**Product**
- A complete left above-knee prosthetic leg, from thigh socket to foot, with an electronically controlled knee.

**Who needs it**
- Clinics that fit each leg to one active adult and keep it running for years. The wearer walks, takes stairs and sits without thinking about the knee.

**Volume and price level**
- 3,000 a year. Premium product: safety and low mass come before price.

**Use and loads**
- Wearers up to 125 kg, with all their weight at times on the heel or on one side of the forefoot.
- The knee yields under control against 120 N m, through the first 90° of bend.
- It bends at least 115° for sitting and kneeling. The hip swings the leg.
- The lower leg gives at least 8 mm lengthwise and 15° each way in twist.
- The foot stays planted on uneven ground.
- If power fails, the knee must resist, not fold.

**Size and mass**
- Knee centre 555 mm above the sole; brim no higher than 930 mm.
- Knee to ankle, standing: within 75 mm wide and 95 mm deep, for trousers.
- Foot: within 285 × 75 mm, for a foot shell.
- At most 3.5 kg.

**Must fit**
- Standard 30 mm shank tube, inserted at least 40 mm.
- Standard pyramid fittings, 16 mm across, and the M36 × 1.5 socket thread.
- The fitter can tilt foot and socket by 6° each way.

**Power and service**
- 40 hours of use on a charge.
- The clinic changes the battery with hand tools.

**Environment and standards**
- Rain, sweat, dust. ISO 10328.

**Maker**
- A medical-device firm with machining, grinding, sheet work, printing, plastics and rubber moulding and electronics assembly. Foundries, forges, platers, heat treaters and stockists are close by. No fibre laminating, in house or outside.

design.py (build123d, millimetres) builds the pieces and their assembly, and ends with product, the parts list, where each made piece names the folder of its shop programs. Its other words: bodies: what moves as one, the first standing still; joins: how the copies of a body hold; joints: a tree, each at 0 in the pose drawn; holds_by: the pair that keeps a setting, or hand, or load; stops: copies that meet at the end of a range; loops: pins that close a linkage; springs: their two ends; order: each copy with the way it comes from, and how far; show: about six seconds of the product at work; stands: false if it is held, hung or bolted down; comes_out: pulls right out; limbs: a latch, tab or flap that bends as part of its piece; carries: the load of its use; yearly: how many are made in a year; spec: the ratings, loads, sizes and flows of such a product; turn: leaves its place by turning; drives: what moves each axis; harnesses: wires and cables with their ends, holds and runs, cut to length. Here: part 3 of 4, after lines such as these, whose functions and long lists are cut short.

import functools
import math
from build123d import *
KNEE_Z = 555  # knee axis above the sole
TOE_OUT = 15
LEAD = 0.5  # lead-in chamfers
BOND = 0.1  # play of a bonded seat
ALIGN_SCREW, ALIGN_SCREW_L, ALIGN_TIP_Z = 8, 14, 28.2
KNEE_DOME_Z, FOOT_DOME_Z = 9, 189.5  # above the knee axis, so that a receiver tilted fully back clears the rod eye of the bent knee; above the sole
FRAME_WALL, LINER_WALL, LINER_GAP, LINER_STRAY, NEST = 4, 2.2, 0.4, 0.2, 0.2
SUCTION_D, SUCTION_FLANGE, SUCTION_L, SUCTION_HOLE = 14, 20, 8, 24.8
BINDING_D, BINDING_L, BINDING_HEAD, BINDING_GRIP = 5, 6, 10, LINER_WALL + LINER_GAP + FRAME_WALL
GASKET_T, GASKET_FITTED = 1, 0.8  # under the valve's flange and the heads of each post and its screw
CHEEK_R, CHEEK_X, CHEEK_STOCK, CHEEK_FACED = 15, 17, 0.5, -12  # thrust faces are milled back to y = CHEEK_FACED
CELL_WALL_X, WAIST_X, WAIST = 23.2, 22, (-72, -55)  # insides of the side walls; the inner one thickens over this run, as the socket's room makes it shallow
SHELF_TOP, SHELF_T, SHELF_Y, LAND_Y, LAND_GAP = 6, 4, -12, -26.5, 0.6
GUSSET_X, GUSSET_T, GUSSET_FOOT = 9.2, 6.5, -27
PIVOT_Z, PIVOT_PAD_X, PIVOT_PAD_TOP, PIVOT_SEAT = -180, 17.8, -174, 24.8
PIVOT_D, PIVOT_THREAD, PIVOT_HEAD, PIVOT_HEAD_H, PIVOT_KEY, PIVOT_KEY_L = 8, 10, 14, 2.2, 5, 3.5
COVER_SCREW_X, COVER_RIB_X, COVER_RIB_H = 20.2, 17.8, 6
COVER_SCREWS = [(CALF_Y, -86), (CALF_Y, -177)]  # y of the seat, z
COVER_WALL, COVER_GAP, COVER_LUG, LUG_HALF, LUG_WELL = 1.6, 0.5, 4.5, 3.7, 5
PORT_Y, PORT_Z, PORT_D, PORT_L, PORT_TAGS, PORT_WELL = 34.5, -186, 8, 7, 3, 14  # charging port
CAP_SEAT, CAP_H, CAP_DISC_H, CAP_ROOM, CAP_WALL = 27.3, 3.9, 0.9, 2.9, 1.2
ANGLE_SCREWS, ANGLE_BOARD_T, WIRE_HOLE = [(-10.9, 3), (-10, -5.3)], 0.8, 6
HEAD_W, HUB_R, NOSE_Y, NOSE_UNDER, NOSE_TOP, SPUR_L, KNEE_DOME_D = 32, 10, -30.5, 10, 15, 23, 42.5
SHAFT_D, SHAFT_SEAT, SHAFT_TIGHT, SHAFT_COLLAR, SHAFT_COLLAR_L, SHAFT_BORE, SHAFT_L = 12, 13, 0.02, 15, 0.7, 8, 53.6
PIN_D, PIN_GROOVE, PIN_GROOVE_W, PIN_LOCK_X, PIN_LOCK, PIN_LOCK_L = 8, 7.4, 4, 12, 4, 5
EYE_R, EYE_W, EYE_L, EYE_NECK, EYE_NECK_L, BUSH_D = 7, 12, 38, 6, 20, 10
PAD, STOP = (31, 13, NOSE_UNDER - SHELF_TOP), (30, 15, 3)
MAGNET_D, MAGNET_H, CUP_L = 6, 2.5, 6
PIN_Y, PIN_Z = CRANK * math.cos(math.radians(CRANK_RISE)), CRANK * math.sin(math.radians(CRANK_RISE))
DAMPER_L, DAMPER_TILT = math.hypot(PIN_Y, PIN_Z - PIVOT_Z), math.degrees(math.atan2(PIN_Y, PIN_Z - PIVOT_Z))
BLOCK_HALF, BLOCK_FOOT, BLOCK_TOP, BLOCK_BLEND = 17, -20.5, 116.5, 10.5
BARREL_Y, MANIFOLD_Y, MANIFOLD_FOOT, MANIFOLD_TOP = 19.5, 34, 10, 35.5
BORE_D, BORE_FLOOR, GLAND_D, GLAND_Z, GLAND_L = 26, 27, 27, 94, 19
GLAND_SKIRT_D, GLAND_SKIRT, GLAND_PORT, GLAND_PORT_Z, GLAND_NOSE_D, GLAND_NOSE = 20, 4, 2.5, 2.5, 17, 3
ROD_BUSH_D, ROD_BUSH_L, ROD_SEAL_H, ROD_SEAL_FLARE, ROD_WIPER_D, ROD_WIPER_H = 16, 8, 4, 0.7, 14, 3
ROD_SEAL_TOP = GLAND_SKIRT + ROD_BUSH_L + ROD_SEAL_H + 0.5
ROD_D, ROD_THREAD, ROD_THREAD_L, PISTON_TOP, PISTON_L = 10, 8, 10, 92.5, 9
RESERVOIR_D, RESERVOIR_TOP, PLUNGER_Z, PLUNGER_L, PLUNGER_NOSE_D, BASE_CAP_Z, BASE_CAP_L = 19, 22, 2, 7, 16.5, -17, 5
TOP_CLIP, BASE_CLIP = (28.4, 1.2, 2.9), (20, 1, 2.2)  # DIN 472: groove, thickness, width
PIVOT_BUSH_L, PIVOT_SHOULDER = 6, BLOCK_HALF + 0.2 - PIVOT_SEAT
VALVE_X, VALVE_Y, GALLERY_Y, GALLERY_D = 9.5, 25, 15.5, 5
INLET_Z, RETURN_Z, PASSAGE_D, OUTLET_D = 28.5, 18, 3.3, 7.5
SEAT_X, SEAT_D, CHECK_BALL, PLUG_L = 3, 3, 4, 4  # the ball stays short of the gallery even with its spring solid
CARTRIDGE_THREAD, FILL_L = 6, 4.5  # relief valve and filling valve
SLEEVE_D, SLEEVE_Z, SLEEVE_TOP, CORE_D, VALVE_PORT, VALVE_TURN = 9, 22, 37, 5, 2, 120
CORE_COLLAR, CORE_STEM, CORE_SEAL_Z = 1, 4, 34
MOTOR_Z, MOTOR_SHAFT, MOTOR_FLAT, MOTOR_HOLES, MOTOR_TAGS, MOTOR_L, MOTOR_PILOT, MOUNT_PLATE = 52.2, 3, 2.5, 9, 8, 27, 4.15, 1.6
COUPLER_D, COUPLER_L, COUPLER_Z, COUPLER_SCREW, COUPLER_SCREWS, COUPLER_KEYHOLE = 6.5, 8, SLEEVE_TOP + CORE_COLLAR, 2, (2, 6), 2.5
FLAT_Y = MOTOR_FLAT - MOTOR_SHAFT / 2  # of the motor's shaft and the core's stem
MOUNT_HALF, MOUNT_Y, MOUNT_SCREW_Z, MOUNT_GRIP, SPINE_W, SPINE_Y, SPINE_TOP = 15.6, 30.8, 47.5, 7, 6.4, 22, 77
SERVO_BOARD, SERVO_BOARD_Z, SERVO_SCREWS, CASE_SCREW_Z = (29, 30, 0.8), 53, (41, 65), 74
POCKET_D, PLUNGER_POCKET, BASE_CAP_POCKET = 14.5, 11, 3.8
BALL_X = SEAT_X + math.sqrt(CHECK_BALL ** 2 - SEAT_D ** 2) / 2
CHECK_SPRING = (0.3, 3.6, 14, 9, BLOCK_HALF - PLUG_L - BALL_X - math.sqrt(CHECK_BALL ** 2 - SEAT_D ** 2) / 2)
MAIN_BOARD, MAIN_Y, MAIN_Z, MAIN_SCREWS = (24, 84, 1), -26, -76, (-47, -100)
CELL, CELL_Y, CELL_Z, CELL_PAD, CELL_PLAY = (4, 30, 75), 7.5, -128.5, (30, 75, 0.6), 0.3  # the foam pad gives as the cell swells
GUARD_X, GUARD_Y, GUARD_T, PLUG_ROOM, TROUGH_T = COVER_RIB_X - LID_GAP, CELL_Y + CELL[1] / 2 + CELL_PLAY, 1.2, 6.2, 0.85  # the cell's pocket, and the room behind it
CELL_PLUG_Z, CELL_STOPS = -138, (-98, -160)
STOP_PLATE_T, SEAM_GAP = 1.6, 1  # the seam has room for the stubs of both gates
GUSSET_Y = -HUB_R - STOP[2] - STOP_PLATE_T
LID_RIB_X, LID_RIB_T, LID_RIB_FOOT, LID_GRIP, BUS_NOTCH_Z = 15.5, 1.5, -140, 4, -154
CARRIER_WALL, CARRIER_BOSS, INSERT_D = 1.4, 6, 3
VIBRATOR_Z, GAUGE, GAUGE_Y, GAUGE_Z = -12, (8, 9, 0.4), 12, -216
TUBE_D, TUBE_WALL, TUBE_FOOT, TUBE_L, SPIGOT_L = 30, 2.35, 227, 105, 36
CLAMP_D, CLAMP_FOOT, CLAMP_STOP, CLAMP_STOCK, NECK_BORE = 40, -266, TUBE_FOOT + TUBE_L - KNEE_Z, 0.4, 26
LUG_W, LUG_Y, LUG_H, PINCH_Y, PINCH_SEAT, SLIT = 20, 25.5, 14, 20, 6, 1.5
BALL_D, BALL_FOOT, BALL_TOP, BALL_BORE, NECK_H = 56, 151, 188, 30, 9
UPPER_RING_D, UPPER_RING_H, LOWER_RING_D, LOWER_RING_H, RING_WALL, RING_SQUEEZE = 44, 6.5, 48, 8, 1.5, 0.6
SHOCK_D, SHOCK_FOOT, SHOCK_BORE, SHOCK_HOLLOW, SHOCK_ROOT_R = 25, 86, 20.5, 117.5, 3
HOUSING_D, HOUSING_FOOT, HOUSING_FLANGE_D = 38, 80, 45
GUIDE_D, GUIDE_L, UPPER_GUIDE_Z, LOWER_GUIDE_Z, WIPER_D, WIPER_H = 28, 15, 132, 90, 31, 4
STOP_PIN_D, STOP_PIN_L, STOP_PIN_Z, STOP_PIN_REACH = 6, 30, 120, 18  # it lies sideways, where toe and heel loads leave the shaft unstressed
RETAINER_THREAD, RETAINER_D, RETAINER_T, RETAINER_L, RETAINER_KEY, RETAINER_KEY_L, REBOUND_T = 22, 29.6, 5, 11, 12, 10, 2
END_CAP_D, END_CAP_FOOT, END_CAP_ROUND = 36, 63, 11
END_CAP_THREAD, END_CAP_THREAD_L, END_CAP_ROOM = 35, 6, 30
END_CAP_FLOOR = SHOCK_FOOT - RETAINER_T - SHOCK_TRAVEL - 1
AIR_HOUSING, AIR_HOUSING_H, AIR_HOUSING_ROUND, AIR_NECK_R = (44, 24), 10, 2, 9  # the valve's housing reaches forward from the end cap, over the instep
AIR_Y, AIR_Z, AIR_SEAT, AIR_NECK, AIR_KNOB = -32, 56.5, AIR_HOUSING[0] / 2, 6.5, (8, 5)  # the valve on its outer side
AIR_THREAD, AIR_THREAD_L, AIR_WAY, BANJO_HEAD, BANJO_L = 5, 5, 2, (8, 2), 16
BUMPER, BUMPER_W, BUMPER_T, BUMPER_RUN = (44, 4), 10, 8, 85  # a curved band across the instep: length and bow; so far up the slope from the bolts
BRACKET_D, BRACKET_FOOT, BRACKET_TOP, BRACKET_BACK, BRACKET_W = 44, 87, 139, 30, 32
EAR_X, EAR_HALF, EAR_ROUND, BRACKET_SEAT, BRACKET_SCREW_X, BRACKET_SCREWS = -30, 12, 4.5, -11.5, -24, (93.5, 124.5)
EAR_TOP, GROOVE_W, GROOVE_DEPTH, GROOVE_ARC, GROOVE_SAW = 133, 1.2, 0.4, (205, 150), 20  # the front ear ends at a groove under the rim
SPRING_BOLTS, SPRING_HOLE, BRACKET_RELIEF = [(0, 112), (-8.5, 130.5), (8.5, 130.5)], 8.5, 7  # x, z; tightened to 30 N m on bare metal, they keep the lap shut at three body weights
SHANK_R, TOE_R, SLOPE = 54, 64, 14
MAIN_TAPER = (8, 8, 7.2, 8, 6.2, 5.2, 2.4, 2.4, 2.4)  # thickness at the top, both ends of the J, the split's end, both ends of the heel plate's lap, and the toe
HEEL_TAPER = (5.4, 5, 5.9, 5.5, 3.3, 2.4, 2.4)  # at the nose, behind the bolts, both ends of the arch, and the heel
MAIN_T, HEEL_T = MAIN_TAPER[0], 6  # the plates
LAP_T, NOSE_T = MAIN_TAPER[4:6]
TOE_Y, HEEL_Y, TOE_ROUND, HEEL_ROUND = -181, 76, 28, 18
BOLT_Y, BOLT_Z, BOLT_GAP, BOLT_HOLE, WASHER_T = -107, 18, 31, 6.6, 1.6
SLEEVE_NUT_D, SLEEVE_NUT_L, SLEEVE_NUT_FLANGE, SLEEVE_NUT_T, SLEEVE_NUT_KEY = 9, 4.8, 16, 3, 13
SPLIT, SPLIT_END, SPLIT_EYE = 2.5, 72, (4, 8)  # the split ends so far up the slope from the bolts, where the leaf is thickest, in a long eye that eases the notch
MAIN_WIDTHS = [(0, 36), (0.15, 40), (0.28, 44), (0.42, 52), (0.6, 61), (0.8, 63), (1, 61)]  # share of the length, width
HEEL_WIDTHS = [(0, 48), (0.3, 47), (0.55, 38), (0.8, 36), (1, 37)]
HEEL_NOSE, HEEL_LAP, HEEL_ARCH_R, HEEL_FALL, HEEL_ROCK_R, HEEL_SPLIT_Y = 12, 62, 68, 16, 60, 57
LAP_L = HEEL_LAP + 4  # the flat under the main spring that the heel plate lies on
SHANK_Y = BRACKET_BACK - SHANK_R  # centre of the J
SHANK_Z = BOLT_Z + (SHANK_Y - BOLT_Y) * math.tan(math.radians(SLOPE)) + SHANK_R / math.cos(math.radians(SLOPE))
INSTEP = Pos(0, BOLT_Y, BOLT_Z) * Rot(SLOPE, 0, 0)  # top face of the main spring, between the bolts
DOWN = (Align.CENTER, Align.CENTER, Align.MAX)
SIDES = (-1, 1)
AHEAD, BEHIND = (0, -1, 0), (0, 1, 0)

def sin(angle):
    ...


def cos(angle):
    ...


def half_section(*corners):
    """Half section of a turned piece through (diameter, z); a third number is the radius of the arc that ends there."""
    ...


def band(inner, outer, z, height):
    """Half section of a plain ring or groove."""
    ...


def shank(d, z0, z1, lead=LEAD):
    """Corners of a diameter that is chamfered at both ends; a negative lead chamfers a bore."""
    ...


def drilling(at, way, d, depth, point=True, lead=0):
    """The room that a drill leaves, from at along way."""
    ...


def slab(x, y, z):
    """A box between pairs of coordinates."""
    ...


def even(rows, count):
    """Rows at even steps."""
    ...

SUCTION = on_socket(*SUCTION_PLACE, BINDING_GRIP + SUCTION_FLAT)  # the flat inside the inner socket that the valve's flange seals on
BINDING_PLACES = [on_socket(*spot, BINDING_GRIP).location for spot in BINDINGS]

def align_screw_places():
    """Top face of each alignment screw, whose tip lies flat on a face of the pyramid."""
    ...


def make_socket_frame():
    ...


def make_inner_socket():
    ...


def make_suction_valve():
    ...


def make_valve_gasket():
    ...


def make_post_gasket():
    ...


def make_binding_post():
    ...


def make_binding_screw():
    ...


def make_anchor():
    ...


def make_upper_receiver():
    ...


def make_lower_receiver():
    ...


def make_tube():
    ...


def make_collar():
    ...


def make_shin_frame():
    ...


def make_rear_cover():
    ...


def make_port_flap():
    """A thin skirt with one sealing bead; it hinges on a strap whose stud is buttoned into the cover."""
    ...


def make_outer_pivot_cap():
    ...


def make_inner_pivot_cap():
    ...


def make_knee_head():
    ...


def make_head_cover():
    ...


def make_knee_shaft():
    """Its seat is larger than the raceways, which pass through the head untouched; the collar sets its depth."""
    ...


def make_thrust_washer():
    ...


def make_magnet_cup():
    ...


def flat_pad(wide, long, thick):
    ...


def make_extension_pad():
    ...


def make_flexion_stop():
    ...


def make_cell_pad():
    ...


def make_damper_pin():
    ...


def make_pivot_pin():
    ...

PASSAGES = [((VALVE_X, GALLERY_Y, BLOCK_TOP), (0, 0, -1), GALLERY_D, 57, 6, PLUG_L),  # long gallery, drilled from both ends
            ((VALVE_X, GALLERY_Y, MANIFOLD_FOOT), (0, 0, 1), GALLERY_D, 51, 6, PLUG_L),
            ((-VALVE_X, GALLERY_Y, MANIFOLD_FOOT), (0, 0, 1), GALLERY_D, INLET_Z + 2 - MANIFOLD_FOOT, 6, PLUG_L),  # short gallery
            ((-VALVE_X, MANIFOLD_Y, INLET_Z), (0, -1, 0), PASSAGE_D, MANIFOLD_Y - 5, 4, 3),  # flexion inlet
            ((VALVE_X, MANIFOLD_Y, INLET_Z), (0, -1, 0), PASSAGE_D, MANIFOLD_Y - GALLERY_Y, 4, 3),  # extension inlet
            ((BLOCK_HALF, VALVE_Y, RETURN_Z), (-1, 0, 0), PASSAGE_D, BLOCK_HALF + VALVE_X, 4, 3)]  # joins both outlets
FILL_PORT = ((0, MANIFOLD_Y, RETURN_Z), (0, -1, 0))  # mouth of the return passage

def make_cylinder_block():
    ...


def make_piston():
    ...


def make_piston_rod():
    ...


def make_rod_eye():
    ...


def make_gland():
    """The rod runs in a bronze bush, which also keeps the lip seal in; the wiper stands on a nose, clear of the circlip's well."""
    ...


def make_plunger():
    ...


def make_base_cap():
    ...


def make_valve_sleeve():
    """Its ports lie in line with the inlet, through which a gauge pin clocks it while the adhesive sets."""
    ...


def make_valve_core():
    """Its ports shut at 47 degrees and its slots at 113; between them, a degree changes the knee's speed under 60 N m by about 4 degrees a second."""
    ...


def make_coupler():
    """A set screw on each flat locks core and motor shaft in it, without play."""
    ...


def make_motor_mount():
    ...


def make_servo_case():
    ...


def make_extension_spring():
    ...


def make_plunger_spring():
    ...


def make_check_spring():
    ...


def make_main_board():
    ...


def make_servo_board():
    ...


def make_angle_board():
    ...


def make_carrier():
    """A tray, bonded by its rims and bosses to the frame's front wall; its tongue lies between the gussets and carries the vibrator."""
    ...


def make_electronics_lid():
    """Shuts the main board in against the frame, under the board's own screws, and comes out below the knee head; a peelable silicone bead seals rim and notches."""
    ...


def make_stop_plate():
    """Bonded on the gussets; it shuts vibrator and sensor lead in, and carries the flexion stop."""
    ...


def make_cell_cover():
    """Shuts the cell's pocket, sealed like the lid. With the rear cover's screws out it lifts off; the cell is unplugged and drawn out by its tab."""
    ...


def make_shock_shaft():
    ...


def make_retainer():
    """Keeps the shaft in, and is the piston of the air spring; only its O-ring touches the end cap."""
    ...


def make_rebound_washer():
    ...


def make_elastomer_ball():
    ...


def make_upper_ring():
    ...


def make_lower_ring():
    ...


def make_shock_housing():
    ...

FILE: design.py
def make_end_cap():
    foot, floor = END_CAP_FOOT - HOUSING_FOOT, END_CAP_FLOOR - HOUSING_FOOT
    with BuildPart() as cap:
        revolve(half_section((5, foot), (END_CAP_D - 2 * END_CAP_ROUND, foot), (END_CAP_D, foot + END_CAP_ROUND, -END_CAP_ROUND), (END_CAP_D, 0), (END_CAP_THREAD, 0),
                             (END_CAP_THREAD, END_CAP_THREAD_L - 0.7), (END_CAP_THREAD - 1.4, END_CAP_THREAD_L), (END_CAP_ROOM + 2 * LEAD, END_CAP_THREAD_L),
                             (END_CAP_ROOM, END_CAP_THREAD_L - LEAD), (END_CAP_ROOM, floor), (5, floor)), Axis.Z)
        revolve(band(END_CAP_THREAD - 1.5, HOUSING_D, 0, 1.5), Axis.Z, mode=Mode.SUBTRACT)  # thread relief
    return cap.part


def air_housing_outline():
    with BuildSketch() as plan:
        with BuildLine():
            wide, deep = AIR_HOUSING[0] / 2, AIR_HOUSING[1] / 2
            neck = ThreePointArc((AIR_NECK_R * cos(25), AIR_NECK_R * sin(25)), (0, AIR_NECK_R), (-AIR_NECK_R * cos(25), AIR_NECK_R * sin(25)))
            Polyline(neck @ 1, (-wide, AIR_Y + 8), (-wide, AIR_Y - 7))
            ThreePointArc((-wide, AIR_Y - 7), (0, AIR_Y - deep), (wide, AIR_Y - 7))
            Polyline((wide, AIR_Y - 7), (wide, AIR_Y + 8), neck @ 0)
        make_face()
        fillet(plan.vertices().filter_by_position(Axis.Y, AIR_Y, 0), 20)
        fillet(plan.vertices().group_by(Axis.Y)[0], 8)
    return plan.sketch


def make_valve_housing():
    """A hollow screw holds it under the end cap; two drillings lead the air from the valve to that screw."""
    foot, seat, back = END_CAP_FOOT - AIR_HOUSING_H, (AIR_SEAT, AIR_Y, AIR_Z), (0, AIR_NECK_R, AIR_Z)
    with BuildPart() as housing:
        with BuildSketch(Plane.XY.offset(foot)):
            add(air_housing_outline())
        extrude(amount=AIR_HOUSING_H)
        fillet(housing.edges().group_by(Axis.Z)[-1], AIR_HOUSING_ROUND)
        add(drilling((0, 0, foot), (0, 0, 1), AIR_THREAD + LEAD, AIR_HOUSING_H), mode=Mode.SUBTRACT)
        add([drilling(seat, (-1, 0, 0), *hole) for hole in ((AIR_THREAD, AIR_THREAD_L + 1.5, False), (4.2, AIR_THREAD_L + 3), (AIR_WAY, AIR_SEAT + 1))], mode=Mode.SUBTRACT)
        add([drilling(back, AHEAD, *hole) for hole in ((4, AIR_NECK_R - 1, False), (PASSAGE_D, AIR_NECK_R - AIR_Y))], mode=Mode.SUBTRACT)
    return housing.part


def make_instep_bumper():
    """It meets the valve's housing before the spring can, when the forefoot is overloaded."""
    with BuildPart() as bumper:
        with BuildSketch():
            with BuildLine(mode=Mode.PRIVATE):
                half = (BUMPER[0] - BUMPER_W) / 2
                middle = SagittaArc((-half, 0), (half, 0), -BUMPER[1])
            SlotArc(middle, BUMPER_W)
        extrude(amount=BUMPER_T)
    return bumper.part


def bracket_outline():
    with BuildSketch() as plan:
        Circle(BRACKET_D / 2)
        with Locations((0, BRACKET_BACK / 2)):
            RectangleRounded(BRACKET_W, BRACKET_BACK, 1)
        with Locations((EAR_X / 2, 0)):
            RectangleRounded(-EAR_X, 2 * EAR_HALF, 1.5)
        with Locations((-BRACKET_W / 2, EAR_HALF)):
            Rectangle(12, 12)  # blends the rear ear into the pad
        with Locations((-BRACKET_W / 2 - 6, EAR_HALF + 6)):
            Circle(6, mode=Mode.SUBTRACT)
        fillet(plan.vertices().sort_by_distance((BRACKET_W / 2, EAR_HALF))[0], 8)
        fillet(plan.vertices().sort_by_distance((-BRACKET_W / 2, -EAR_HALF))[0], 6)
    return plan.sketch


def ear_corner(z):
    """What is rounded off an ear at its foot or top."""
    with BuildSketch() as corner:
        with Locations((EAR_X, z)):
            Rectangle(2 * EAR_ROUND, 2 * EAR_ROUND)
            with Locations((EAR_ROUND, math.copysign(EAR_ROUND, BRACKET_SCREWS[0] - z))):
                Circle(EAR_ROUND, mode=Mode.SUBTRACT)
    return corner.sketch


def ear_step():
    """What is cut off the top of the front ear."""
    with BuildSketch() as step:
        Rectangle(BRACKET_W, BRACKET_D / 2 - 1, align=Align.MAX)
        Circle(BRACKET_D / 2, mode=Mode.SUBTRACT)
        fillet(step.vertices().sort_by_distance((-BRACKET_D / 2, 0))[0], 3.2)
    return step.sketch

def make_bracket():
    with BuildPart() as bracket:
        with BuildSketch(Plane.XY.offset(BRACKET_FOOT)):
            add(bracket_outline())
        extrude(amount=BRACKET_TOP - BRACKET_FOOT)
        add(drilling((0, 0, BRACKET_TOP), (0, 0, -1), HOUSING_D, BRACKET_TOP - BRACKET_FOOT, False, LEAD), mode=Mode.SUBTRACT)
        add(slab((-BRACKET_W, BRACKET_W), (BRACKET_BACK - BRACKET_RELIEF, BRACKET_BACK), (BRACKET_FOOT, SHANK_Z)), mode=Mode.SUBTRACT)  # clears the curve of the spring
        add(slab((EAR_X, 0), (-SLIT / 2, SLIT / 2), (BRACKET_FOOT, BRACKET_TOP)), mode=Mode.SUBTRACT)
        extrude(Plane.XZ * ear_corner(BRACKET_FOOT), amount=EAR_HALF + 1, both=True, mode=Mode.SUBTRACT)
        extrude(Plane.XZ * ear_corner(EAR_TOP), amount=EAR_HALF + 1, dir=(0, -1, 0), mode=Mode.SUBTRACT)
        extrude(Pos(0, 0, EAR_TOP) * ear_step(), amount=BRACKET_TOP - EAR_TOP, mode=Mode.SUBTRACT)
        with BuildSketch(Plane.XY.offset(EAR_TOP)):
            with BuildLine(mode=Mode.PRIVATE):
                path = CenterArc((0, 0), (BRACKET_D + GROOVE_SAW) / 2 - GROOVE_DEPTH, *GROOVE_ARC)
            SlotArc(path, GROOVE_SAW)
        extrude(amount=GROOVE_W, mode=Mode.SUBTRACT)
        for z in BRACKET_SCREWS:
            add(drilling((BRACKET_SCREW_X, 0, z), (0, 1, 0), 6, 1.5 * EAR_HALF, False), mode=Mode.SUBTRACT)
            with Locations(Plane((BRACKET_SCREW_X, -BRACKET_D / 2, z), z_dir=(0, -1, 0))):
                CounterBoreHole(3.3, 5.5, BRACKET_D / 2 + BRACKET_SEAT, BRACKET_D / 2)
        for x, z in SPRING_BOLTS:
            add(drilling((x, BRACKET_BACK, z), (0, -1, 0), 8, BRACKET_BACK, False), mode=Mode.SUBTRACT)
    return bracket.part


# ======== Foot springs; spring steel at 50 HRC
def main_legs():
    """Upper face of the main spring from its top: start (y, z), heading, and legs (straight, turn, radius)."""
    slope = (SHANK_Z - SHANK_R * cos(SLOPE) - TOE_R * (1 - cos(SLOPE)) - MAIN_TAPER[-1]) / sin(SLOPE)
    bolts = (SHANK_Z - SHANK_R * cos(SLOPE) - BOLT_Z) / sin(SLOPE)
    toe = SHANK_Y + (SHANK_R - TOE_R) * sin(SLOPE) - slope * cos(SLOPE) - TOE_Y
    return (BRACKET_BACK, BRACKET_TOP), -90, [(BRACKET_TOP - SHANK_Z, SLOPE - 90, SHANK_R), (bolts - SPLIT_END, 0, 0), (SPLIT_END + HEEL_NOSE - LAP_L, 0, 0),
                                              (LAP_L, 0, 0), (slope - bolts - HEEL_NOSE, -SLOPE, TOE_R), (toe, 0, 0)]


def heel_legs():
    """Upper face of the heel plate from its nose, which lies against the main spring's taper."""
    start = (INSTEP * Pos(0, -HEEL_NOSE, -NOSE_T)).position
    rise = SLOPE - math.degrees(math.atan((LAP_T - NOSE_T) / LAP_L))
    y = start.Y + HEEL_LAP * cos(rise) + HEEL_ARCH_R * (sin(rise) + sin(HEEL_FALL)) + HEEL_ROCK_R * sin(HEEL_FALL)
    z = start.Z + HEEL_LAP * sin(rise) + HEEL_ARCH_R * (cos(HEEL_FALL) - cos(rise)) - HEEL_ROCK_R * (1 - cos(HEEL_FALL))
    fall = (z - HEEL_TAPER[-1]) / sin(HEEL_FALL)
    return (start.Y, start.Z), rise, [(2 * HEEL_NOSE, 0, 0), (HEEL_LAP - 2 * HEEL_NOSE, -rise - HEEL_FALL, HEEL_ARCH_R), (fall, HEEL_FALL, HEEL_ROCK_R),
                                      (HEEL_Y - y - fall * cos(HEEL_FALL), 0, 0)]


def leaf_edges(start, heading, legs, aside=0):
    """The straights and arcs of a leaf's upper face on the YZ plane, or of the line that runs aside to its left."""
    at, edges = Vector(start) + Vector(-sin(heading), cos(heading)) * aside, []
    with BuildLine():
        for straight, turn, radius in legs:
            edges.append(PolarLine(at, straight, heading))
            if turn:
                edges.append(JernArc(edges[-1] @ 1, (cos(heading), sin(heading)), radius - math.copysign(1, turn) * aside, turn))
            at, heading = edges[-1] @ 1, heading + turn
    return [Plane.YZ * edge.edge() for edge in edges]


def leaf_line(*path):
    return Wire(leaf_edges(*path))


def leaf_underside(path, taper):
    """The underside, which lies so far to the left of the upper face at each end of a straight or arc."""
    edges = []
    for edge, t0, t1 in zip(leaf_edges(*path), taper, taper[1:]):
        a, b, c = (edge @ share + Vector(1, 0, 0).cross(edge % share) * (t0 + share * (t1 - t0)) for share in (0, 0.5, 1))
        edges.append(Edge.make_line(a, c) if edge.geom_type == GeomType.LINE else Edge.make_three_point_arc(a, b, c))
    return edges


def leaf(path, taper, widths, tip_y, tip_round):
    upper, under = leaf_line(*path), Wire(leaf_underside(path, taper))
    across = []
    for run, wide in even([(share * (upper.length + 2) - 1, wide) for share, wide in widths], 24):
        share = min(max(run / upper.length, 0), 1)
        across.append(Wire.make_rect(wide, 3 * MAIN_T, Plane(upper @ share + (upper % share) * (run - share * upper.length), (1, 0, 0), upper % share)))
    inward = -math.copysign(tip_round, tip_y)
    with BuildPart() as spring:
        extrude(Face(Wire([*upper.edges(), Edge.make_line(upper @ 1, under @ 1), *under.edges(), Edge.make_line(under @ 0, upper @ 0)])), amount=40, both=True)
        add(Solid.make_loft(across), mode=Mode.INTERSECT)
        with BuildSketch():
            with Locations((0, tip_y)):
                Rectangle(80, 2 * tip_round)
            with Locations((0, tip_y + 1.01 * inward)):
                Ellipse(widths[-1][1] / 2 + 0.6, tip_round, mode=Mode.SUBTRACT)
        extrude(amount=2 * MAIN_T, both=True, mode=Mode.SUBTRACT)
    return spring.part


def make_main_spring():
    with BuildPart() as spring:
        add(leaf(main_legs(), MAIN_TAPER, MAIN_WIDTHS, TOE_Y, TOE_ROUND))
        with BuildSketch(Plane(INSTEP)):
            with GridLocations(BOLT_GAP, 0, 2, 1):
                Circle(BOLT_HOLE / 2)
            SlotCenterPoint((0, -SPLIT_END), (0, SPLIT_END), SPLIT)
            with Locations((0, SPLIT_END - SPLIT)):
                Ellipse(*SPLIT_EYE)
        extrude(amount=2 * MAIN_T, both=True, mode=Mode.SUBTRACT)
        for x, z in SPRING_BOLTS:
            add(drilling((x, BRACKET_BACK, z), (0, 1, 0), SPRING_HOLE, MAIN_T), mode=Mode.SUBTRACT)
    return spring.part


def make_heel_plate():
    with BuildPart() as plate:
        add(leaf(heel_legs(), [-t for t in HEEL_TAPER], HEEL_WIDTHS, HEEL_Y, HEEL_ROUND))
        with BuildSketch(Plane(INSTEP)):
            with GridLocations(BOLT_GAP, 0, 2, 1):
                Circle(SLEEVE_NUT_D / 2 + 0.3)
        extrude(amount=-2 * MAIN_T, mode=Mode.SUBTRACT)
        with BuildSketch():  # the split ends where the plate hardly bends
            SlotCenterPoint((0, BOLT_Y), (0, HEEL_SPLIT_Y), SPLIT)
        extrude(amount=2 * BOLT_Z, mode=Mode.SUBTRACT)
    return plate.part


def make_sleeve_nut():
    with BuildPart() as nut:
        revolve(half_section((6, -SLEEVE_NUT_T), (SLEEVE_NUT_FLANGE, -SLEEVE_NUT_T), (SLEEVE_NUT_FLANGE, 0), (SLEEVE_NUT_D, 0), (SLEEVE_NUT_D, SLEEVE_NUT_L - LEAD),
                             (SLEEVE_NUT_D - 2 * LEAD, SLEEVE_NUT_L), (6, SLEEVE_NUT_L)), Axis.Z)
        Box(2 * SLEEVE_NUT_FLANGE, SLEEVE_NUT_KEY, 4 * SLEEVE_NUT_T, mode=Mode.INTERSECT)  # spanner flats
    return nut.part


# ======== Bought parts
KEYS = {2.5: 2, 4: 3, 5: 4, 6: 5, 8: 6}  # hexagon keys of ISO 4762
SET_KEYS = {2: 0.9, 4: 2, 6: 3, 8: 4}  # of ISO 4026


def key_socket(across, z):
    with BuildSketch(Plane.XY.offset(z)) as socket:
        RegularPolygon(across / 2, 6, major_radius=False)
    return socket.sketch


def screw_tip(d, length):
    lead = min(0.12 * d, 0.6)
    return (0, -length), (d - 2 * lead, -length), (d, lead - length), (d, 0)


def make_set_screw(d, length):
    with BuildPart() as screw:
        revolve(half_section(*screw_tip(d, length), (0, 0)), Axis.Z)
        extrude(key_socket(SET_KEYS[d], 0), amount=-0.39 * length, mode=Mode.SUBTRACT)
    return screw.part


def make_cap_screw(d, length, head):
    with BuildPart() as screw:
        revolve(half_section(*screw_tip(d, length), (head, 0), (head, 0.9 * d), (head - 0.16 * d, d), (0, d)), Axis.Z)
        extrude(key_socket(KEYS[d], d), amount=-0.55 * d, mode=Mode.SUBTRACT)
    return screw.part


def make_button_screw(d, length):
    with BuildPart() as screw:
        revolve(half_section(*screw_tip(d, length), (1.75 * d, 0), (1.75 * d, 0.08 * d), (0.8 * d, 0.55 * d, -0.9 * d), (0, 0.55 * d)), Axis.Z)
        extrude(key_socket(KEYS[d] - 1, 0.55 * d), amount=-0.4 * d, mode=Mode.SUBTRACT)
    return screw.part


def make_pan_screw(d, length, head, high, pointed=False):
    tip = ((0, -length), (0.4, -length), (d, 0.8 * d - length), (d, 0)) if pointed else screw_tip(d, length)
    with BuildPart() as screw:
        revolve(half_section(*tip, (head, 0), (head, high / 2), (0.6 * head, high, -high), (0, high)), Axis.Z)
        with BuildSketch(Plane.XY.offset(high)):
            Rectangle(head / 2, d / 4)
            Rectangle(d / 4, head / 2)
        extrude(amount=-high / 2, mode=Mode.SUBTRACT)
    return screw.part


def make_nut(d, across, high):
    with BuildPart() as nut:
        extrude(key_socket(across, 0), amount=high)
        revolve(half_section(*shank(1.16 * across, 0, high, 0.06 * across), (d, high), (d, 0)), Axis.Z, mode=Mode.INTERSECT)
    return nut.part


def make_ring(bore, outside, high):
    """A washer, wrapped bush or ring magnet."""
    with BuildPart() as ring:
        revolve(band(bore, outside, 0, high), Axis.Z)
    return ring.part


def make_dowel(d, length):
    with BuildPart() as pin:
        revolve(half_section((0, 0), *shank(d, 0, length, 0.05 * d), (0, length)), Axis.Z)
    return pin.part


def make_o_ring(bore, cord):
    with BuildPart() as ring:
        Torus((bore + cord) / 2, cord / 2)
    return ring.part


def make_check_ball():
    with BuildPart() as ball:
        Sphere(CHECK_BALL / 2)
    return ball.part


def make_cartridge(length, head, high):
    """A screw-in valve that seals under its head."""
    with BuildPart() as valve:
        revolve(half_section(*screw_tip(CARTRIDGE_THREAD, length), (head, 0), (head, high - LEAD), (head - 2 * LEAD, high), (0, high)), Axis.Z)
        extrude(key_socket(3, high), amount=-2, mode=Mode.SUBTRACT)
    return valve.part


def make_rod_seal():
    """A U-cup that opens downward, to the oil; its lips are drawn free."""
    middle, inner, outer, lip = (ROD_D + ROD_BUSH_D) / 2, ROD_D - ROD_SEAL_FLARE, ROD_BUSH_D + ROD_SEAL_FLARE, 0.7 - ROD_SEAL_H
    with BuildPart() as seal:
        revolve(half_section((ROD_D, 0), (inner, lip), (ROD_D + 0.3, -ROD_SEAL_H), (middle - 1.2, -ROD_SEAL_H), (middle, -ROD_SEAL_H / 2), (middle + 1.2, -ROD_SEAL_H),
                             (ROD_BUSH_D - 0.3, -ROD_SEAL_H), (outer, lip), (ROD_BUSH_D, 0)), Axis.Z)
    return seal.part


def make_circlip(groove, thick, wide):
    with BuildPart() as clip:
        with BuildSketch():
            Circle(groove / 2)
            with Locations((0, -0.2 * wide)):
                Circle(groove / 2 - 0.8 * wide, mode=Mode.SUBTRACT)
            Polygon((0, 0), (-groove * sin(22), -groove), (groove * sin(22), -groove), align=None, mode=Mode.SUBTRACT)
            with PolarLocations(groove / 2 - 0.9 * wide, 2, start_angle=-114, angular_range=96):
                Circle(0.75 * wide)
                Circle(0.35 * wide, mode=Mode.SUBTRACT)  # for the pliers
        extrude(amount=thick)
    return clip.part


NEEDLE_BEARING_BORE = 12  # shaft diameter, inside the needles
NEEDLE_BEARING_OD = 16  # outside diameter, once pressed in
NEEDLE_BEARING_L = 10  # width
NEEDLE_BEARING_NEEDLE = 1.5  # needle diameter
NEEDLE_BEARING_N = 22  # needles
NEEDLE_BEARING_WALL = 0.5  # cup wall


def make_needle_bearing_cup():
    with BuildPart() as cup:
        Cylinder(NEEDLE_BEARING_OD / 2, NEEDLE_BEARING_L)
        fillet(cup.edges().filter_by(GeomType.CIRCLE), 0.8 * NEEDLE_BEARING_WALL)  # drawn and rolled over
        Cylinder(NEEDLE_BEARING_OD / 2 - NEEDLE_BEARING_WALL, NEEDLE_BEARING_L - 2 * NEEDLE_BEARING_WALL, mode=Mode.SUBTRACT)
        Cylinder(NEEDLE_BEARING_BORE / 2 + 0.2 * NEEDLE_BEARING_NEEDLE, NEEDLE_BEARING_L, mode=Mode.SUBTRACT)  # the lips keep the cage in
    return Pos(0, 0, NEEDLE_BEARING_L / 2) * cup.part


def make_needle_bearing_needles():
    middle, room = (NEEDLE_BEARING_BORE + NEEDLE_BEARING_NEEDLE) / 2, NEEDLE_BEARING_L - 2 * NEEDLE_BEARING_WALL
    with BuildPart() as needles:
        Cylinder(middle + 0.25 * NEEDLE_BEARING_NEEDLE, room - 0.2)  # the cage
        Cylinder(middle - 0.2 * NEEDLE_BEARING_NEEDLE, room, mode=Mode.SUBTRACT)
        with PolarLocations(middle, NEEDLE_BEARING_N):
            Cylinder(NEEDLE_BEARING_NEEDLE / 2 - 0.01, room - 0.4 * NEEDLE_BEARING_NEEDLE - 0.6)
    return Pos(0, 0, NEEDLE_BEARING_L / 2) * needles.part


def make_wiper(rod, outside, high):
    with BuildPart() as wiper:
        revolve(half_section((rod + 2, 0), (outside, 0), (outside, high), (rod + 3, high), (rod + 1, 1.5 * high), (rod, 1.5 * high), (rod, high)), Axis.Z)
    return wiper.part


GEAR_MOTOR_MICRO_W = 12  # width
GEAR_MOTOR_MICRO_H = 10  # thickness over the flats
GEAR_MOTOR_MICRO_GEARS = 9  # gearbox length
GEAR_MOTOR_MICRO_CAN = 15  # motor length behind the gearbox
GEAR_MOTOR_MICRO_BACK = 27  # length behind the front, terminals or encoder included
GEAR_MOTOR_MICRO_SHAFT = 3  # shaft diameter
GEAR_MOTOR_MICRO_FLAT = 2.5  # shaft over its flat
GEAR_MOTOR_MICRO_SHAFT_L = 10  # shaft length from the front
GEAR_MOTOR_MICRO_BOSS = 4  # boss round the shaft, diameter
GEAR_MOTOR_MICRO_BOSS_H = 0.8  # boss height
GEAR_MOTOR_MICRO_APART = 9  # the two M1.6 threads, centre to centre
GEAR_MOTOR_MICRO_ENCODER = 0  # width of the encoder's board, 0 without


def make_gear_motor_micro_motor():
    end = -GEAR_MOTOR_MICRO_GEARS - GEAR_MOTOR_MICRO_CAN
    top = Align.CENTER, Align.CENTER, Align.MAX
    with BuildPart() as motor:
        Box(GEAR_MOTOR_MICRO_W, GEAR_MOTOR_MICRO_H, 1.5, align=top)  # front plate
        with Locations((0, 0, -GEAR_MOTOR_MICRO_GEARS + 1)):
            Box(GEAR_MOTOR_MICRO_W, GEAR_MOTOR_MICRO_H, 1, align=top)
        with Locations((GEAR_MOTOR_MICRO_W / 2 - 1.1, 1.1 - GEAR_MOTOR_MICRO_H / 2, -0.5), (1.1 - GEAR_MOTOR_MICRO_W / 2, GEAR_MOTOR_MICRO_H / 2 - 1.1, -0.5)):
            Cylinder(1, GEAR_MOTOR_MICRO_GEARS - 1, align=top)  # posts between the plates
        with Locations((-1.8, -1.8, 0.8 - GEAR_MOTOR_MICRO_GEARS)):
            Cylinder(2.9, 3.2, align=(Align.CENTER, Align.CENTER, Align.MIN))  # a middle gear
        Cylinder(GEAR_MOTOR_MICRO_BOSS / 2, GEAR_MOTOR_MICRO_BOSS_H, align=(Align.CENTER, Align.CENTER, Align.MIN))
        Cylinder(GEAR_MOTOR_MICRO_SHAFT / 2 + 0.03, 4, mode=Mode.SUBTRACT)
        with Locations((-GEAR_MOTOR_MICRO_APART / 2, 0, 0), (GEAR_MOTOR_MICRO_APART / 2, 0, 0)):
            Cylinder(0.8, 4, mode=Mode.SUBTRACT)
        with BuildSketch(Plane.XY.offset(-GEAR_MOTOR_MICRO_GEARS)):
            Circle(GEAR_MOTOR_MICRO_W / 2)
            Rectangle(GEAR_MOTOR_MICRO_W + 1, GEAR_MOTOR_MICRO_H, mode=Mode.INTERSECT)
        extrude(amount=-GEAR_MOTOR_MICRO_CAN)
        with Locations((0, 0, end)):
            Cylinder(2.5, 1, align=top)  # rear bearing
        with Locations((-4, 0, end), (4, 0, end)):
            Box(0.4, 1.8, 3, align=top)  # terminals
        if GEAR_MOTOR_MICRO_ENCODER:
            with Locations((0, 0, end - 2)):
                Box(GEAR_MOTOR_MICRO_ENCODER, GEAR_MOTOR_MICRO_H, 1, align=top)
                Cylinder(0.5, 4, align=top)
            with Locations((0, 0, -GEAR_MOTOR_MICRO_BACK)):
                Cylinder(3.8, 3, align=(Align.CENTER, Align.CENTER, Align.MIN))  # magnet on the motor's rear shaft
    return motor.part


def make_gear_motor_micro_shaft():
    with BuildPart() as shaft:
        with Locations((0, 0, -4.5)):
            Cylinder(GEAR_MOTOR_MICRO_SHAFT / 2, GEAR_MOTOR_MICRO_SHAFT_L + 4.5, align=(Align.CENTER, Align.CENTER, Align.MIN))
        with Locations((0, GEAR_MOTOR_MICRO_FLAT - GEAR_MOTOR_MICRO_SHAFT / 2, GEAR_MOTOR_MICRO_BOSS_H + 0.2)):
            Box(GEAR_MOTOR_MICRO_SHAFT, GEAR_MOTOR_MICRO_SHAFT, GEAR_MOTOR_MICRO_SHAFT_L, align=(Align.CENTER, Align.MIN, Align.MIN), mode=Mode.SUBTRACT)
        with BuildSketch(Plane.XY.offset(-4.5)):
            Circle(3.3)
            with PolarLocations(3.5, 22):
                Rectangle(0.9, 0.5)  # teeth of the last gear
        extrude(amount=2.8)
    return shaft.part


def make_cell():
    with BuildPart() as cell:
        Box(*CELL)
        fillet(cell.edges().filter_by(Axis.Z), 1.5)
    return cell.part


def make_charging_socket():
    with BuildPart() as socket:
        revolve(half_section((0, -PORT_L), (PORT_D, -PORT_L), (PORT_D, 0), (10.2, 0), (10.2, 1), (9.2, 1.5), (3.9, 1.5), (3.9, 1 - PORT_L), (1.3, 1 - PORT_L), (1.3, 0.5), (0, 0.5)), Axis.Z)
        with Locations((0, 0, -PORT_L)):
            with GridLocations(PORT_TAGS, 0, 2, 1):
                Box(0.3, 1.6, 2.5, align=DOWN)
    return socket.part


def make_air_valve():
    with BuildPart() as valve:
        revolve(half_section(*screw_tip(AIR_THREAD, AIR_THREAD_L), (AIR_THREAD, AIR_NECK + 3), (0, AIR_NECK + 3)), Axis.Z)
        extrude(key_socket(6, 0), amount=AIR_NECK - 1)
    return valve.part


def make_air_valve_cap():
    d, high = AIR_KNOB
    with BuildPart() as cap:
        revolve(half_section((AIR_THREAD, 0), (d - 1, 0), (d, LEAD), (d, high - 2.5), (d - 5, high, -2.5), (0, high), (0, 3), (AIR_THREAD, 3)), Axis.Z)
    return cap.part


def make_banjo_screw():
    with BuildPart() as screw:
        revolve(half_section(*screw_tip(AIR_THREAD, BANJO_L), (0, 0)), Axis.Z)
        extrude(key_socket(BANJO_HEAD[0], 0), amount=BANJO_HEAD[1])
        port = END_CAP_FOOT - AIR_HOUSING_H - AIR_Z
        add([drilling((0, 0, -BANJO_L), (0, 0, 1), AIR_WAY + LEAD, BANJO_L + port + 1), drilling((0, -AIR_THREAD, port), BEHIND, AIR_WAY, 2 * AIR_THREAD)], mode=Mode.SUBTRACT)
    return screw.part


# ======== Places
FOOT = Rot(0, 0, TOE_OUT)
ANKLE = FOOT * Pos(0, 0, FOOT_DOME_Z)
KNEE = Pos(0, 0, KNEE_Z)
THIGH = KNEE * Pos(0, 0, KNEE_DOME_Z)
DAMPER = KNEE * Pos(0, 0, PIVOT_Z) * Rot(-DAMPER_TILT, 0, 0)
CRANK_PIN = KNEE * Pos(0, PIN_Y, PIN_Z)
VALVES = [DAMPER * Pos(side * VALVE_X, VALVE_Y, 0) for side in SIDES]  # flexion, extension
BACKWARD = Plane((0, 0, 0), x_dir=(-1, 0, 0), z_dir=(0, 1, 0)).location  # faces the back, with its y up
MAIN_PLACE = KNEE * Pos(0, MAIN_Y, MAIN_Z) * BACKWARD
SERVO_PLACE = DAMPER * Pos(0, MOUNT_Y, SERVO_BOARD_Z) * BACKWARD
ANGLE_PLACE = KNEE * Plane.YZ.offset(CAP_SEAT).location
GAUGE_PLACES = [KNEE * Rot(0, 0, a) * Pos(0, -GAUGE_Y, GAUGE_Z) * BACKWARD for a in (0, 180)]  # front, back
PORT = KNEE * Pos(0, PORT_Y, PORT_Z) * BACKWARD
AIR_VALVE = FOOT * Pos(AIR_SEAT, AIR_Y, AIR_Z) * Rot(0, 90, 0) * Rot(0, 0, 30)
CELL_X = GUARD_X + GUARD_T + CELL[0] / 2
CELL_PLUG = KNEE * Pos(COVER_SCREW_X, GUARD_Y + PLUG_ROOM / 2, CELL_PLUG_Z)


def outward(side, x, y=0, z=0):
    """A place at x to that side, with its z pointing away from the middle."""
    return Pos(side * x, y, z) * Rot(0, side * 90, 0)


def plug_places(size):
    return [DAMPER * Plane(mouth, z_dir=-Vector(way)).location for mouth, way, _, _, thread, _ in PASSAGES if thread == size]


if __name__ == "__main__":
    align_screw, plug_m6, plug_m4 = make_set_screw(ALIGN_SCREW, ALIGN_SCREW_L), make_set_screw(6, PLUG_L), make_set_screw(4, 3)
    button_m6, sleeve_nut, washer_m6 = make_button_screw(6, 20), make_sleeve_nut(), make_ring(6.4, 18, WASHER_T)
    screw_m8, washer_m8 = make_cap_screw(8, 20, 13), make_ring(8.4, 16, WASHER_T)
    screw_m25, screw_m2, screw_m16 = make_cap_screw(2.5, 10, 4.5), make_pan_screw(2, 5, 4, 1.6), make_pan_screw(1.6, 3, 3.2, 1.3)
    tapping_screw, pinch_screw = make_pan_screw(2.2, 6.5, 4.2, 1.8, pointed=True), make_cap_screw(5, 16, 8.5)
    guide_bush, pivot_bush = make_ring(SHOCK_D, GUIDE_D, GUIDE_L), make_ring(PIVOT_D, BUSH_D, PIVOT_BUSH_L)
    bearing_cup, needles, thrust_washer = make_needle_bearing_cup(), make_needle_bearing_needles(), make_thrust_washer()
    strain_gauge, pivot_pin, check_ball, check_spring = flat_pad(*GAUGE), make_pivot_pin(), make_check_ball(), make_check_spring()
    sleeve, core, core_seal, coupler, valve_magnet = make_valve_sleeve(), make_valve_core(), make_o_ring(3.2, 1), make_coupler(), make_ring(MOTOR_SHAFT + BOND, 6, 2)
    gearmotor, gearmotor_shaft, coupler_screw = make_gear_motor_micro_motor(), make_gear_motor_micro_shaft(), make_set_screw(COUPLER_SCREW, COUPLER_SCREW)
    binding_post, binding_screw = make_binding_post(), make_binding_screw()
    assembly = Compound(children=[
        FOOT * make_main_spring(),  # Main spring-1
        FOOT * make_heel_plate(),  # Heel plate-1
        *[FOOT * INSTEP * Pos(side * BOLT_GAP / 2, 0, 0) * washer_m6 for side in SIDES],  # Forefoot washer
        *[FOOT * INSTEP * Pos(side * BOLT_GAP / 2, 0, WASHER_T) * make_button_screw(6, 14) for side in SIDES],  # Forefoot bolt
        *[FOOT * INSTEP * Pos(side * BOLT_GAP / 2, 0, -NOSE_T - HEEL_TAPER[0]) * sleeve_nut for side in SIDES],  # Sleeve nut
        FOOT * make_bracket(),  # Bracket-1
        *[FOOT * Pos(BRACKET_SCREW_X, BRACKET_SEAT, z) * Rot(90, 0, 0) * button_m6 for z in BRACKET_SCREWS],  # Bracket screw
        *[FOOT * Pos(x, BRACKET_BACK + MAIN_T, z) * BACKWARD * washer_m8 for x, z in SPRING_BOLTS],  # Shank washer
        *[FOOT * Pos(x, BRACKET_BACK + MAIN_T + WASHER_T, z) * BACKWARD * screw_m8 for x, z in SPRING_BOLTS],  # Shank bolt
        FOOT * make_shock_housing(),  # Shock housing-1
        *[FOOT * Pos(0, 0, z) * guide_bush for z in (LOWER_GUIDE_Z, UPPER_GUIDE_Z)],  # Guide bush
        FOOT * Pos(0, 0, BALL_FOOT - WIPER_H) * make_wiper(SHOCK_D, WIPER_D, WIPER_H),  # Wiper-1
        FOOT * Pos(0, 0, HOUSING_FOOT) * make_end_cap(),  # End cap-1
        FOOT * make_valve_housing(),  # Valve housing-1
        FOOT * Pos(0, 0, END_CAP_FOOT - AIR_HOUSING_H) * Rot(180, 0, 0) * make_banjo_screw(),  # Banjo screw-1
        FOOT * Pos(0, AIR_NECK_R - LEAD, AIR_Z) * BACKWARD * plug_m4,  # Air plug-1
        FOOT * INSTEP * Pos(0, BUMPER_RUN, 0) * make_instep_bumper(),  # Instep bumper-1
        AIR_VALVE * make_air_valve(),  # Air valve-1
        AIR_VALVE * Pos(0, 0, AIR_NECK) * make_air_valve_cap(),  # Air valve cap-1
        FOOT * Pos(0, 0, BALL_FOOT) * make_elastomer_ball(),  # Elastomer ball-1
        FOOT * Pos(0, 0, BALL_FOOT - LOWER_RING_H) * make_lower_ring(),  # Lower ring-1
        FOOT * Pos(0, 0, BALL_TOP) * make_upper_ring(),  # Upper ring-1
        ANKLE * make_shock_shaft(),  # Shock shaft-1
        FOOT * outward(1, STOP_PIN_REACH - STOP_PIN_L, 0, STOP_PIN_Z) * make_dowel(STOP_PIN_D, STOP_PIN_L),  # Stop pin-1
        FOOT * Pos(0, 0, SHOCK_FOOT) * make_rebound_washer(),  # Rebound washer-1
        FOOT * Pos(0, 0, SHOCK_FOOT) * make_retainer(),  # Retainer-1
        FOOT * Pos(0, 0, SHOCK_FOOT - RETAINER_T / 2) * make_o_ring(26, 2),  # Air seal-1
        ANKLE * make_lower_receiver(),  # Lower receiver-1
        *[dome * place * align_screw for dome in (ANKLE, THIGH) for place in align_screw_places()],  # Alignment screw
        Pos(0, 0, TUBE_FOOT) * make_tube(),  # Tube-1
        KNEE * outward(-1, PINCH_SEAT, PINCH_Y, CLAMP_FOOT + LUG_H / 2) * pinch_screw,  # Pinch screw-1
        KNEE * make_collar(),  # Collar-1
        KNEE * make_shin_frame(),  # Shin frame-1
        *[KNEE * outward(side, CHEEK_X + 0.2) * bearing_cup for side in SIDES],  # Bearing cup
        *[KNEE * outward(side, CHEEK_X + 0.2) * needles for side in SIDES],  # Bearing needles
        *[KNEE * outward(side, (CHEEK_X + HEAD_W / 2) / 2) * thrust_washer for side in SIDES],  # Thrust washer
        KNEE * Pos(0, LAND_Y + 0.3 + PAD[1] / 2, SHELF_TOP) * make_extension_pad(),  # Extension pad-1
        KNEE * Pos(0, GUSSET_Y + STOP_PLATE_T, GUSSET_FOOT + STOP[1] / 2) * BACKWARD * make_flexion_stop(),  # Flexion stop-1
        *[KNEE * outward(side, PIVOT_SEAT, 0, PIVOT_Z) * pivot_pin for side in SIDES],  # Pivot pin
        ANGLE_PLACE * make_outer_pivot_cap(),  # Outer pivot cap-1
        KNEE * Plane.YZ.offset(-CAP_SEAT).location * make_inner_pivot_cap(),  # Inner pivot cap-1
        ANGLE_PLACE * make_angle_board(),  # Angle board-1
        *[ANGLE_PLACE * Pos(y, z, ANGLE_BOARD_T) * screw_m2 for y, z in ANGLE_SCREWS],  # Angle board screw
        KNEE * make_carrier(),  # Carrier-1
        *[MAIN_PLACE * Pos(0, z - MAIN_Z, 0) * make_ring(2, INSERT_D, -3) for z in MAIN_SCREWS],  # Carrier insert
        *[place * strain_gauge for place in GAUGE_PLACES],  # Strain gauge
        MAIN_PLACE * make_main_board(),  # Main board-1
        *[MAIN_PLACE * Pos(0, z - MAIN_Z, MAIN_BOARD[2] + LID_GRIP) * make_pan_screw(2, 8, 4, 1.6) for z in MAIN_SCREWS],  # Main board screw
        KNEE * Pos(0, MAIN_Y, VIBRATOR_Z) * BACKWARD * make_ring(0, 10, 3),  # Vibrator-1
        KNEE * Pos(CELL_WALL_X - CELL_PAD[2], CELL_Y, CELL_Z) * Plane.YZ.location * make_cell_pad(),  # Cell pad-1
        KNEE * Pos(CELL_X, CELL_Y, CELL_Z) * make_cell(),  # Cell-1
        KNEE * make_electronics_lid(),  # Electronics lid-1
        KNEE * make_stop_plate(),  # Stop plate-1
        KNEE * make_cell_cover(),  # Cell cover-1
        KNEE * make_rear_cover(),  # Rear cover-1
        *[KNEE * Pos(side * COVER_SCREW_X, y + COVER_LUG, z) * BACKWARD * screw_m25 for y, z in COVER_SCREWS for side in SIDES],  # Cover screw
        PORT * make_charging_socket(),  # Charging socket-1
        PORT * Pos(0, 0, -4) * make_nut(PORT_D, 10, 2),  # Charging socket nut-1
        PORT * make_port_flap(),  # Port flap-1
        KNEE * make_knee_head(),  # Knee head-1
        KNEE * make_head_cover(),  # Head cover-1

        KNEE * outward(1, 0) * make_knee_shaft(),  # Knee shaft-1
        KNEE * outward(1, SHAFT_L / 2) * make_magnet_cup(),  # Magnet cup-1
        KNEE * outward(1, SHAFT_L / 2 - MAGNET_H) * make_ring(0, MAGNET_D, MAGNET_H),  # Angle magnet-1
        CRANK_PIN * outward(1, 0) * make_damper_pin(),  # Damper pin-1
        CRANK_PIN * Pos(PIN_LOCK_X, PIN_GROOVE / 2 + PIN_LOCK_L, 0) * BACKWARD * make_set_screw(PIN_LOCK, PIN_LOCK_L),  # Pin screw-1
        DAMPER * make_cylinder_block(),  # Cylinder block-1
        *[DAMPER * outward(side, BLOCK_HALF - PIVOT_BUSH_L) * pivot_bush for side in SIDES],  # Pivot bush
        DAMPER * Pos(0, 0, BORE_FLOOR) * make_cartridge(BORE_FLOOR - RESERVOIR_TOP, 10, 14),  # Relief valve-1
        DAMPER * Pos(*FILL_PORT[0]) * BACKWARD * make_cartridge(FILL_L, 9, 2.5),  # Filling valve-1
        DAMPER * Pos(0, 0, BORE_FLOOR) * make_extension_spring(),  # Extension spring-1
        DAMPER * Pos(0, 0, PISTON_TOP) * make_piston(),  # Piston-1
        DAMPER * Pos(0, 0, PISTON_TOP - PISTON_L / 2) * make_o_ring(22, 2),  # Piston seal-1
        DAMPER * Pos(0, 0, PISTON_TOP) * make_piston_rod(),  # Piston rod-1
        DAMPER * Pos(0, 0, DAMPER_L) * make_rod_eye(),  # Rod eye-1
        DAMPER * outward(1, -EYE_W / 2, 0, DAMPER_L) * make_ring(PIN_D, BUSH_D, EYE_W),  # Eye bush-1
        DAMPER * Pos(0, 0, GLAND_Z) * make_gland(),  # Gland-1
        DAMPER * Pos(0, 0, GLAND_Z + GLAND_L / 2) * make_o_ring(23, 2),  # Gland seal-1
        DAMPER * Pos(0, 0, GLAND_Z + ROD_SEAL_TOP) * make_rod_seal(),  # Rod seal-1
        DAMPER * Pos(0, 0, GLAND_Z + GLAND_SKIRT) * make_ring(ROD_D, ROD_BUSH_D, ROD_BUSH_L),  # Rod bush-1
        DAMPER * Pos(0, 0, GLAND_Z + GLAND_L + GLAND_NOSE - ROD_WIPER_H) * make_wiper(ROD_D, ROD_WIPER_D, ROD_WIPER_H),  # Rod wiper-1
        DAMPER * Pos(0, 0, GLAND_Z + GLAND_L) * make_circlip(*TOP_CLIP),  # Gland circlip-1
        DAMPER * Pos(0, 0, PLUNGER_Z) * make_plunger(),  # Plunger-1
        DAMPER * Pos(0, 0, PLUNGER_Z + PLUNGER_L / 2) * make_o_ring(16, 1.5),  # Plunger seal-1
        DAMPER * Pos(0, 0, BASE_CAP_Z + BASE_CAP_L - BASE_CAP_POCKET) * make_plunger_spring(),  # Plunger spring-1
        DAMPER * Pos(0, 0, BASE_CAP_Z) * make_base_cap(),  # Base cap-1
        DAMPER * Pos(0, 0, BASE_CAP_Z - BASE_CLIP[1]) * make_circlip(*BASE_CLIP),  # Base circlip-1
        *[DAMPER * outward(side, BALL_X, GALLERY_Y, RETURN_Z) * check_ball for side in SIDES],  # Check ball
        *[DAMPER * outward(side, BLOCK_HALF - PLUG_L - CHECK_SPRING[4], GALLERY_Y, RETURN_Z) * check_spring for side in SIDES],  # Check spring
        *[DAMPER * outward(side, BLOCK_HALF, GALLERY_Y, RETURN_Z) * plug_m6 for side in SIDES],  # Check plug
        *[place * plug_m6 for place in plug_places(6)],  # Gallery plug
        *[place * plug_m4 for place in plug_places(4)],  # Passage plug
        *[valve * Pos(0, 0, SLEEVE_Z) * sleeve for valve in VALVES],  # Valve sleeve
        *[valve * Pos(0, 0, SLEEVE_TOP) * core for valve in VALVES],  # Valve core
        *[valve * Pos(0, 0, CORE_SEAL_Z) * core_seal for valve in VALVES],  # Core seal
        *[valve * Pos(0, 0, COUPLER_Z) * coupler for valve in VALVES],  # Coupler
        *[valve * Pos(0, FLAT_Y + COUPLER_SCREW, COUPLER_Z + z) * BACKWARD * coupler_screw for valve in VALVES for z in COUPLER_SCREWS],  # Coupler screw
        *[valve * Pos(0, 0, COUPLER_Z + COUPLER_L) * valve_magnet for valve in VALVES],  # Valve magnet
        *[valve * Pos(0, 0, MOTOR_Z) * Rot(180, 0, 0) * gearmotor for valve in VALVES],  # Gearmotor
        *[valve * Pos(0, 0, MOTOR_Z) * Rot(0, 180, 0) * gearmotor_shaft for valve in VALVES],  # Gearmotor shaft
        *[valve * Pos(side * MOTOR_HOLES / 2, 0, MOTOR_Z - MOUNT_PLATE) * Rot(180, 0, 0) * screw_m16 for valve in VALVES for side in SIDES],  # Motor screw
        DAMPER * make_motor_mount(),  # Motor mount-1
        DAMPER * Pos(0, BARREL_Y + MOUNT_GRIP, MOUNT_SCREW_Z) * BACKWARD * screw_m25,  # Mount screw-1
        SERVO_PLACE * make_servo_board(),  # Servo board-1
        *[SERVO_PLACE * Pos(0, z - SERVO_BOARD_Z, SERVO_BOARD[2]) * tapping_screw for z in SERVO_SCREWS],  # Servo board screw
        DAMPER * make_servo_case(),  # Servo case-1
        DAMPER * Pos(0, MOUNT_Y + 1.5, CASE_SCREW_Z) * BACKWARD * tapping_screw,  # Case screw-1
        KNEE * make_socket_frame(),  # Socket frame-1
        KNEE * make_inner_socket(),  # Inner socket-1
        KNEE * SUCTION.offset(-GASKET_T).location * make_valve_gasket(),  # Valve gasket-1
        KNEE * SUCTION.offset(-GASKET_FITTED).location * make_suction_valve(),  # Suction valve-1
        KNEE * SUCTION.offset(LINER_WALL + LINER_STRAY).location * make_nut(SUCTION_D, 17, 4),  # Suction valve nut-1
        *[KNEE * place * Pos(0, 0, z) * make_post_gasket() for z in (-GASKET_T, BINDING_GRIP) for place in BINDING_PLACES],  # Post gasket
        *[KNEE * place * Pos(0, 0, -GASKET_FITTED) * Rot(180, 0, 0) * binding_post for place in BINDING_PLACES],  # Binding post
        *[KNEE * place * Pos(0, 0, BINDING_GRIP + GASKET_FITTED) * binding_screw for place in BINDING_PLACES],  # Binding screw
        KNEE * make_anchor(),  # Anchor-1
        THIGH * make_upper_receiver(),  # Upper receiver-1
    ])


# ======== The product
def at(place, x=0, y=0, z=0):
    return list((place * Pos(x, y, z)).position)


def way(place, x=0, y=0, z=0):
    return list((place * Pos(x, y, z)).position - place.position)


def copies(name, count=2, first=1):
    return [f"{name}-{k}" for k in range(first, first + count)]


def one_each(*names):
    return [f"{name}-1" for name in names]


def put(names, source, travel):
    return {"put": [names] if isinstance(names, str) else names, "from": list(source), "travel": travel}


def both_sides(name, travel):
    return [put(copy, (side, 0, 0), travel) for copy, side in zip(copies(name), SIDES)]


def thread(male, d, pitch, start, end):
    return {"male": male, "d": d, "pitch": pitch, "from": list(start), "to": list(end)}


def axial_thread(male, d, pitch, z0, z1):
    return thread(male, d, pitch, (0, 0, z0), (0, 0, z1))


ALLOY, STAINLESS, TEMPERED = "aluminium 7075-T6", "stainless steel 304", "stainless steel 420"
CARBON, ANODISED, FRAME_GREY, PALE = "#141415 paint", "#161618 anodised", "#272623 paint", "#b4b3ab plastic"
MADE = {  # material, finish
    "Main spring": ("spring steel", CARBON), "Heel plate": ("spring steel", CARBON), "Sleeve nut": (TEMPERED, "stainless steel"), "Bracket": (ALLOY, ANODISED),
    "Shock housing": (ALLOY, ANODISED), "End cap": (ALLOY, ANODISED), "Elastomer ball": ("rubber NR", "#141c78 plastic"),
    "Lower ring": (ALLOY, "#8f8670 anodised"), "Upper ring": (ALLOY, "aluminium"), "Shock shaft": (TEMPERED, "stainless steel"),
    "Rebound washer": ("rubber NBR", "black rubber"), "Retainer": (ALLOY, "aluminium"), "Lower receiver": (TEMPERED, "stainless steel"),
    "Tube": (ALLOY, "#8b8c88 anodised"), "Collar": ("ASA", "#8f8e86 plastic"), "Shin frame": ("aluminium A356", FRAME_GREY),
    "Thrust washer": ("acetal (POM)", "white plastic"), "Extension pad": ("rubber NBR", "black rubber"), "Flexion stop": ("PA6", "black plastic"),
    "Pivot pin": (TEMPERED, "stainless steel"), "Outer pivot cap": ("ASA", PALE), "Inner pivot cap": ("ASA", PALE), "Angle board": ("FR4", "green"),
    "Carrier": ("PC-ABS", "black plastic"), "Main board": ("FR4", "green"), "Cell pad": ("foam", "black rubber"), "Electronics lid": ("PA6-GF30", "black plastic"), "Rear cover": ("ASA", "#383734 plastic"),
    "Port flap": ("rubber NBR", "#8f8e86 plastic"), "Knee head": (TEMPERED, "stainless steel"), "Head cover": ("ASA", "#deddd5 plastic"),
    "Knee shaft": ("bearing steel 100Cr6", "steel"), "Magnet cup": ("brass C360", "brass"), "Damper pin": (TEMPERED, "stainless steel"),
    "Cylinder block": (ALLOY, "aluminium"), "Extension spring": ("spring steel", "steel"), "Piston": (ALLOY, "aluminium"), "Piston rod": ("alloy steel 42CrMo4", "chrome"),
    "Rod eye": (ALLOY, "aluminium"), "Gland": (ALLOY, "aluminium"), "Plunger": (ALLOY, "aluminium"), "Plunger spring": ("spring steel", "steel"),
    "Base cap": (ALLOY, "aluminium"), "Check spring": (STAINLESS, "stainless steel"), "Valve sleeve": (TEMPERED, "stainless steel"),
    "Valve core": (TEMPERED, "stainless steel"), "Coupler": ("brass C360", "brass"), "Motor mount": ("PA6-GF30", "black plastic"),
    "Servo board": ("FR4", "green"), "Servo case": ("PC-ABS", "black plastic"), "Socket frame": ("PC", "#121212 plastic"), "Inner socket": ("LDPE", "#f2083f plastic"),
    "Anchor": ("aluminium A356", "aluminium"), "Upper receiver": (TEMPERED, "stainless steel"),
    "Valve gasket": ("silicone", "white plastic"), "Post gasket": ("silicone", "white plastic"), "Stop plate": ("PC-ABS", "black plastic"), "Cell cover": ("PA6-GF30", "black plastic"),
    "Valve housing": (ALLOY, ANODISED), "Instep bumper": ("rubber NBR", "black rubber")}
